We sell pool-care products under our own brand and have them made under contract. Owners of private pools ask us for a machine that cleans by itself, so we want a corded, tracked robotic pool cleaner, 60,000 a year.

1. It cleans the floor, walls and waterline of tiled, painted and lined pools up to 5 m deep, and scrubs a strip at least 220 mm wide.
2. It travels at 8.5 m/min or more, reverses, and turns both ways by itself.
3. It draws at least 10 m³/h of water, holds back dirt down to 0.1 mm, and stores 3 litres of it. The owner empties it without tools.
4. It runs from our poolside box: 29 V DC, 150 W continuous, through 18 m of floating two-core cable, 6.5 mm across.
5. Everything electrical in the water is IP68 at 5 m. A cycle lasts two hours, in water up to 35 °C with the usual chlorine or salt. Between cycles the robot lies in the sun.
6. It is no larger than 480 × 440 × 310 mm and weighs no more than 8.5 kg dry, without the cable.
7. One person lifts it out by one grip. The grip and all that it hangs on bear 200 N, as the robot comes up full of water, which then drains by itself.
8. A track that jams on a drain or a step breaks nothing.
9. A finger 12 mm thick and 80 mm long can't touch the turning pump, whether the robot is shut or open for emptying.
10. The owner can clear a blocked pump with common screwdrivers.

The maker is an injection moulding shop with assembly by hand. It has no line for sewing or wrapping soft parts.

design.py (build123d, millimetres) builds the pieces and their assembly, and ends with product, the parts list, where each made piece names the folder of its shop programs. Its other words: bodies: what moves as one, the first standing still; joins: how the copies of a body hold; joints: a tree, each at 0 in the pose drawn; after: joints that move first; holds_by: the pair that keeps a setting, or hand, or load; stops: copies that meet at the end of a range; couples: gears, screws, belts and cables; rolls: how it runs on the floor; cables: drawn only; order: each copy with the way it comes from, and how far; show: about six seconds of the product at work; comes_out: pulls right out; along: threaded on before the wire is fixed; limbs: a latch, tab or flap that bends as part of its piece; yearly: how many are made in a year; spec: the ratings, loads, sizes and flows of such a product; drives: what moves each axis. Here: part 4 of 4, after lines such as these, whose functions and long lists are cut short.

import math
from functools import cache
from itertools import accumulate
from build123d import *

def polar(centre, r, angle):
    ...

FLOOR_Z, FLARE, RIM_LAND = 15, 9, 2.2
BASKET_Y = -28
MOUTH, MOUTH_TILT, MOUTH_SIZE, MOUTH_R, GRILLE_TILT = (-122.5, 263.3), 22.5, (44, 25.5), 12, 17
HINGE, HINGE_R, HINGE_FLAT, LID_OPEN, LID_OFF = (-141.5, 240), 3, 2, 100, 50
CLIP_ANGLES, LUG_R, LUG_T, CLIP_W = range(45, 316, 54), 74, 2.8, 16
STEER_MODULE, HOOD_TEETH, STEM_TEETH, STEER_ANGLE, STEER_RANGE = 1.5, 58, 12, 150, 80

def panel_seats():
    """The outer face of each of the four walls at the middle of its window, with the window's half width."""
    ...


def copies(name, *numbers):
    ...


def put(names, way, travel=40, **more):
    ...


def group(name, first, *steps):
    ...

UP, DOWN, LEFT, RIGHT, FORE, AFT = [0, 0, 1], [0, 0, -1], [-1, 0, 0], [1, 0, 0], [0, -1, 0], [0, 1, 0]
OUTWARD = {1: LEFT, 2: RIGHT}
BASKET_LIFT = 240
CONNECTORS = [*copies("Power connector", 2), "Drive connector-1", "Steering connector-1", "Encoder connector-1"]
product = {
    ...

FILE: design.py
    "order": [
        # The bearings are pressed by their own rings, before the gearmotor comes; its mount goes on the pegs in plain sight
        group("shaft", "Output shaft-1", put(["Shaft bearing inner-1", "Shaft bearing outer-1"], RIGHT, 50)),
        group(
            "gearmotor",
            ["Drive gearmotor-1", "Drive gearmotor shaft-1"],
            put("Drive mount-1", RIGHT),
            put(copies("Gearmotor screw", 4), RIGHT),
        ),
        group(
            "drive",
            "Nose-1",
            put(["Drive bearing inner-1", "Drive bearing outer-1"], LEFT),
            put("@shaft", LEFT, 60),
            put("Drive seal-1", RIGHT),
            put("Nose O-ring-1", LEFT),
            put("@gearmotor", LEFT),
        ),
        group(
            "motors",
            ["Pump motor-1", "Pump motor shaft-1"],
            put("Pump mount-1", UP, 60),
            put(copies("Pump motor screw", 2), UP),
            put(["Steering gearmotor-1", "Steering gearmotor shaft-1"], DOWN),
            put(copies("Steering screw", 2), UP),
        ),
        group(
            "cover",
            "Housing cover-1",
            put(["Pump bearing inner-1", "Pump bearing outer-1"], DOWN),
            put("Socket-1", UP),
            put("Socket nut-1", DOWN),
            put("@motors", DOWN, 60),
            put(copies("Mount screw", 3), DOWN, 90),
            put(["Pump seal-1", "Steering seal-1"], UP),
            put("Cover O-ring-1", DOWN, 100),
        ),
        group(
            "pump duct",
            "Pump duct-1",
            *[put(copies(name, count), DOWN, 60) for name, count in (("Pump float", 2), ("Float washer", 4), ("Float screw", 4))],
        ),
        group("board", "Board-1", put(CONNECTORS, UP)),
        group(
            "motor unit",
            "Housing-1",
            put("@drive", RIGHT, 120),
            put(copies("Nose screw", 2), RIGHT),
            put("@board", UP),
            put(copies("Board screw", 3), UP, 50),
            put("Heat pad-1", None, in_place="poured"),
            put("@cover", UP, 100),
            *[put(f"Housing clip-{n}", [*polar((0, 0), 1, a), 0], 15) for n, a in enumerate(CLIP_ANGLES, 1)],
            put("@pump duct", UP, 120),
            put(copies("Pump screw", 3), UP, 50),
            put("Stem-1", UP, 50),
        ),
        group(
            "brush", "Brush core-1", put("Brush skin-1", RIGHT, 300),
            *[put(f"Brush adapter-{n}", way) for n, way in OUTWARD.items()],
        ),
        *[group(f"holder {n}", f"Brush holder-{n}", put(f"Holder bush-{n}", OUTWARD[3 - n])) for n in OUTWARD],
        group(
            "scrubber",
            "Scrubber core-1",
            put("Scrubber skin-1", RIGHT, 270),
            put("Idle adapter-1", LEFT),
            put("Drive adapter-1", RIGHT),
            *[put(f"@holder {n}", way, 60) for n, way in OUTWARD.items()],
        ),
        group(
            "shell", "Shell-1", put("Hinge bracket-1", None, path=[[0, 0, -8], [0, 40, -80]]),
            put(copies("Bracket screw", 4), DOWN, 120),
        ),
        group("handle", "Handle-1", put("Handle back-1", AFT), put(copies("Grip screw", 4), AFT)),
        group("cowl", "Cowl-1", put("@handle", UP), put(copies("Handle screw", 2), DOWN)),
        group(
            "lid", "Lid-1", put(["Lid duct-1", "Latch-1"], DOWN, 60),
            put([*copies("Duct screw", 4), *copies("Latch screw", 2)], DOWN),
        ),
        # A panel is moulded round its mesh, and not put on to it
        *[
            group(f"{size} panel {n}", f"{size} filter mesh-{n}", put(f"{size} panel-{n}", UP))
            for size in ("Long", "Short")
            for n in (1, 2)
        ],
        group("door", "Door-1", put("Inlet valve-1", UP)),
        group(
            "basket",
            "Basket-1",
            *[
                put(f"@{name}", None, path=[list(seat.z_dir * -7), [0, 0, 170]])
                for name, (seat, _) in zip(("Long panel 1", "Long panel 2", "Short panel 1", "Short panel 2"), panel_seats())
            ],
            put("@door", None, path=[[0, 2.8, 0], [0, 0, -80]]),
            *[put(f"Pivot pin-{n + 2}", way) for n, way in OUTWARD.items()],
            put("Bail-1", UP),
            put("Pivot pin-1", FORE),
            put("Pivot pin-2", AFT),
        ),
        {"put": ["Chassis-1"]},
        put(["Drain flap-1", "Skirt-1"], DOWN, 90),
        put(["Trim weight-1", *copies("Spring", 2)], UP, 160),
        put(copies("Weight screw", 2), UP, 160),
        put("@motor unit", UP, 160),
        put(copies("Unit screw", 4), DOWN, 60),
        put("Pinion-1", RIGHT),
        put("Pinion screw-1", RIGHT),
        put("@scrubber", DOWN, 80),
        put("Pinion-2", RIGHT),
        put("Gear screw-1", RIGHT),
        put("@brush", DOWN, 100),
        *[
            step
            for n, way in OUTWARD.items()
            for step in (
                put([*copies("Holder screw", 2 * n - 1, 2 * n), f"Float-{n}", f"Small bushing-{n}"], way, 60),
                put([f"Pocket plate-{n}", f"Large bushing-{n}", f"Small wheel-{n}"], way, 80),
                put([*copies("Plate screw", 2 * n - 1, 2 * n), f"Wheel screw-{n}", f"Large wheel-{n}"], way, 80),
                put(f"Wheel disc-{n}", way),
                put(f"Disc screw-{n}", way, 50),
                put(f"Track-{n}", way, 50),
                put(f"Side cover-{n}", way, 70),
            )
        ],
        put("@shell", UP, 170),
        put(copies("Shell screw", 4), UP, 110),
        put("Left outlet-1", LEFT, 50),
        put("Right outlet-1", RIGHT, 50),
        # These go in through the deck, as the owner takes them out to clear the propeller
        put("Propeller-1", UP, 90),
        put("Propeller screw-1", UP, 70),
        put("Diverter-1", UP, 70),
        put("Manifold-1", UP, 70),
        put(copies("Manifold screw", 3), UP, 70),
        # The plug is first passed through the cowl's hole; the split grommet goes round the cable last
        put(["Cable plug-1", "Cable clip-1"], UP, 100),
        put(copies("Clip screw", 2), UP, 90),
        put("@cowl", None, path=[[0, -5, 0.5], [0, 0, 60]]),
        put(copies("Cowl screw", 2), UP),
        put("Grommet-1", None, path=[[0, 0, 21], [0, 70, 0]]),
        put("@basket", UP, BASKET_LIFT),
        put("@lid", [0, *polar((0, 0), 1, 90 + LID_OFF)], 80, turn={"at": [0, *HINGE], "axis": RIGHT, "angle": LID_OFF}),
    ],
    "show": [
        {"move": {"drive": 900, "pump": 3600}, "seconds": 1.5, "steady": True},
        {"move": {"drive": 300, "pump": 6000, "diverter": STEER_RANGE}, "seconds": 1, "steady": True},
        {"move": {"drive": 900, "pump": 8400, "diverter": -STEER_RANGE}, "seconds": 1, "steady": True},
        {"move": {"latch": 6, "diverter": 0}, "seconds": 0.4},
        {"move": {"lid": LID_OPEN}, "seconds": 0.9},
        {"move": {"bail": 90, "latch": 0}, "seconds": 0.5},
        {"move": {"basket": BASKET_LIFT}, "seconds": 0.9},
    ],
    "spec": {
        "grams": 7500,
        "size": [394, 427, 274],
        "volts": 29,
        "watts": 150,
        "ip": 68,  # the motor unit and its plug, to 5 m; water runs through the rest
        "flows": [
            {"of": "water", "bar": 0.1, "in": [0, BASKET_Y, FLOOR_Z + 3], "out": [0, MOUTH[0] - 3.5, MOUTH[1] - 8], "bore": 8}
        ],
        "loads": [
            {"on": "Handle-1", "newtons": 200, "way": UP, "at": [0, 165, 252]},  # lifted from the pool full of water
            {"joint": "drive", "newton_metres": 3.5},  # a jammed track, at the current limit
        ],
    },
}
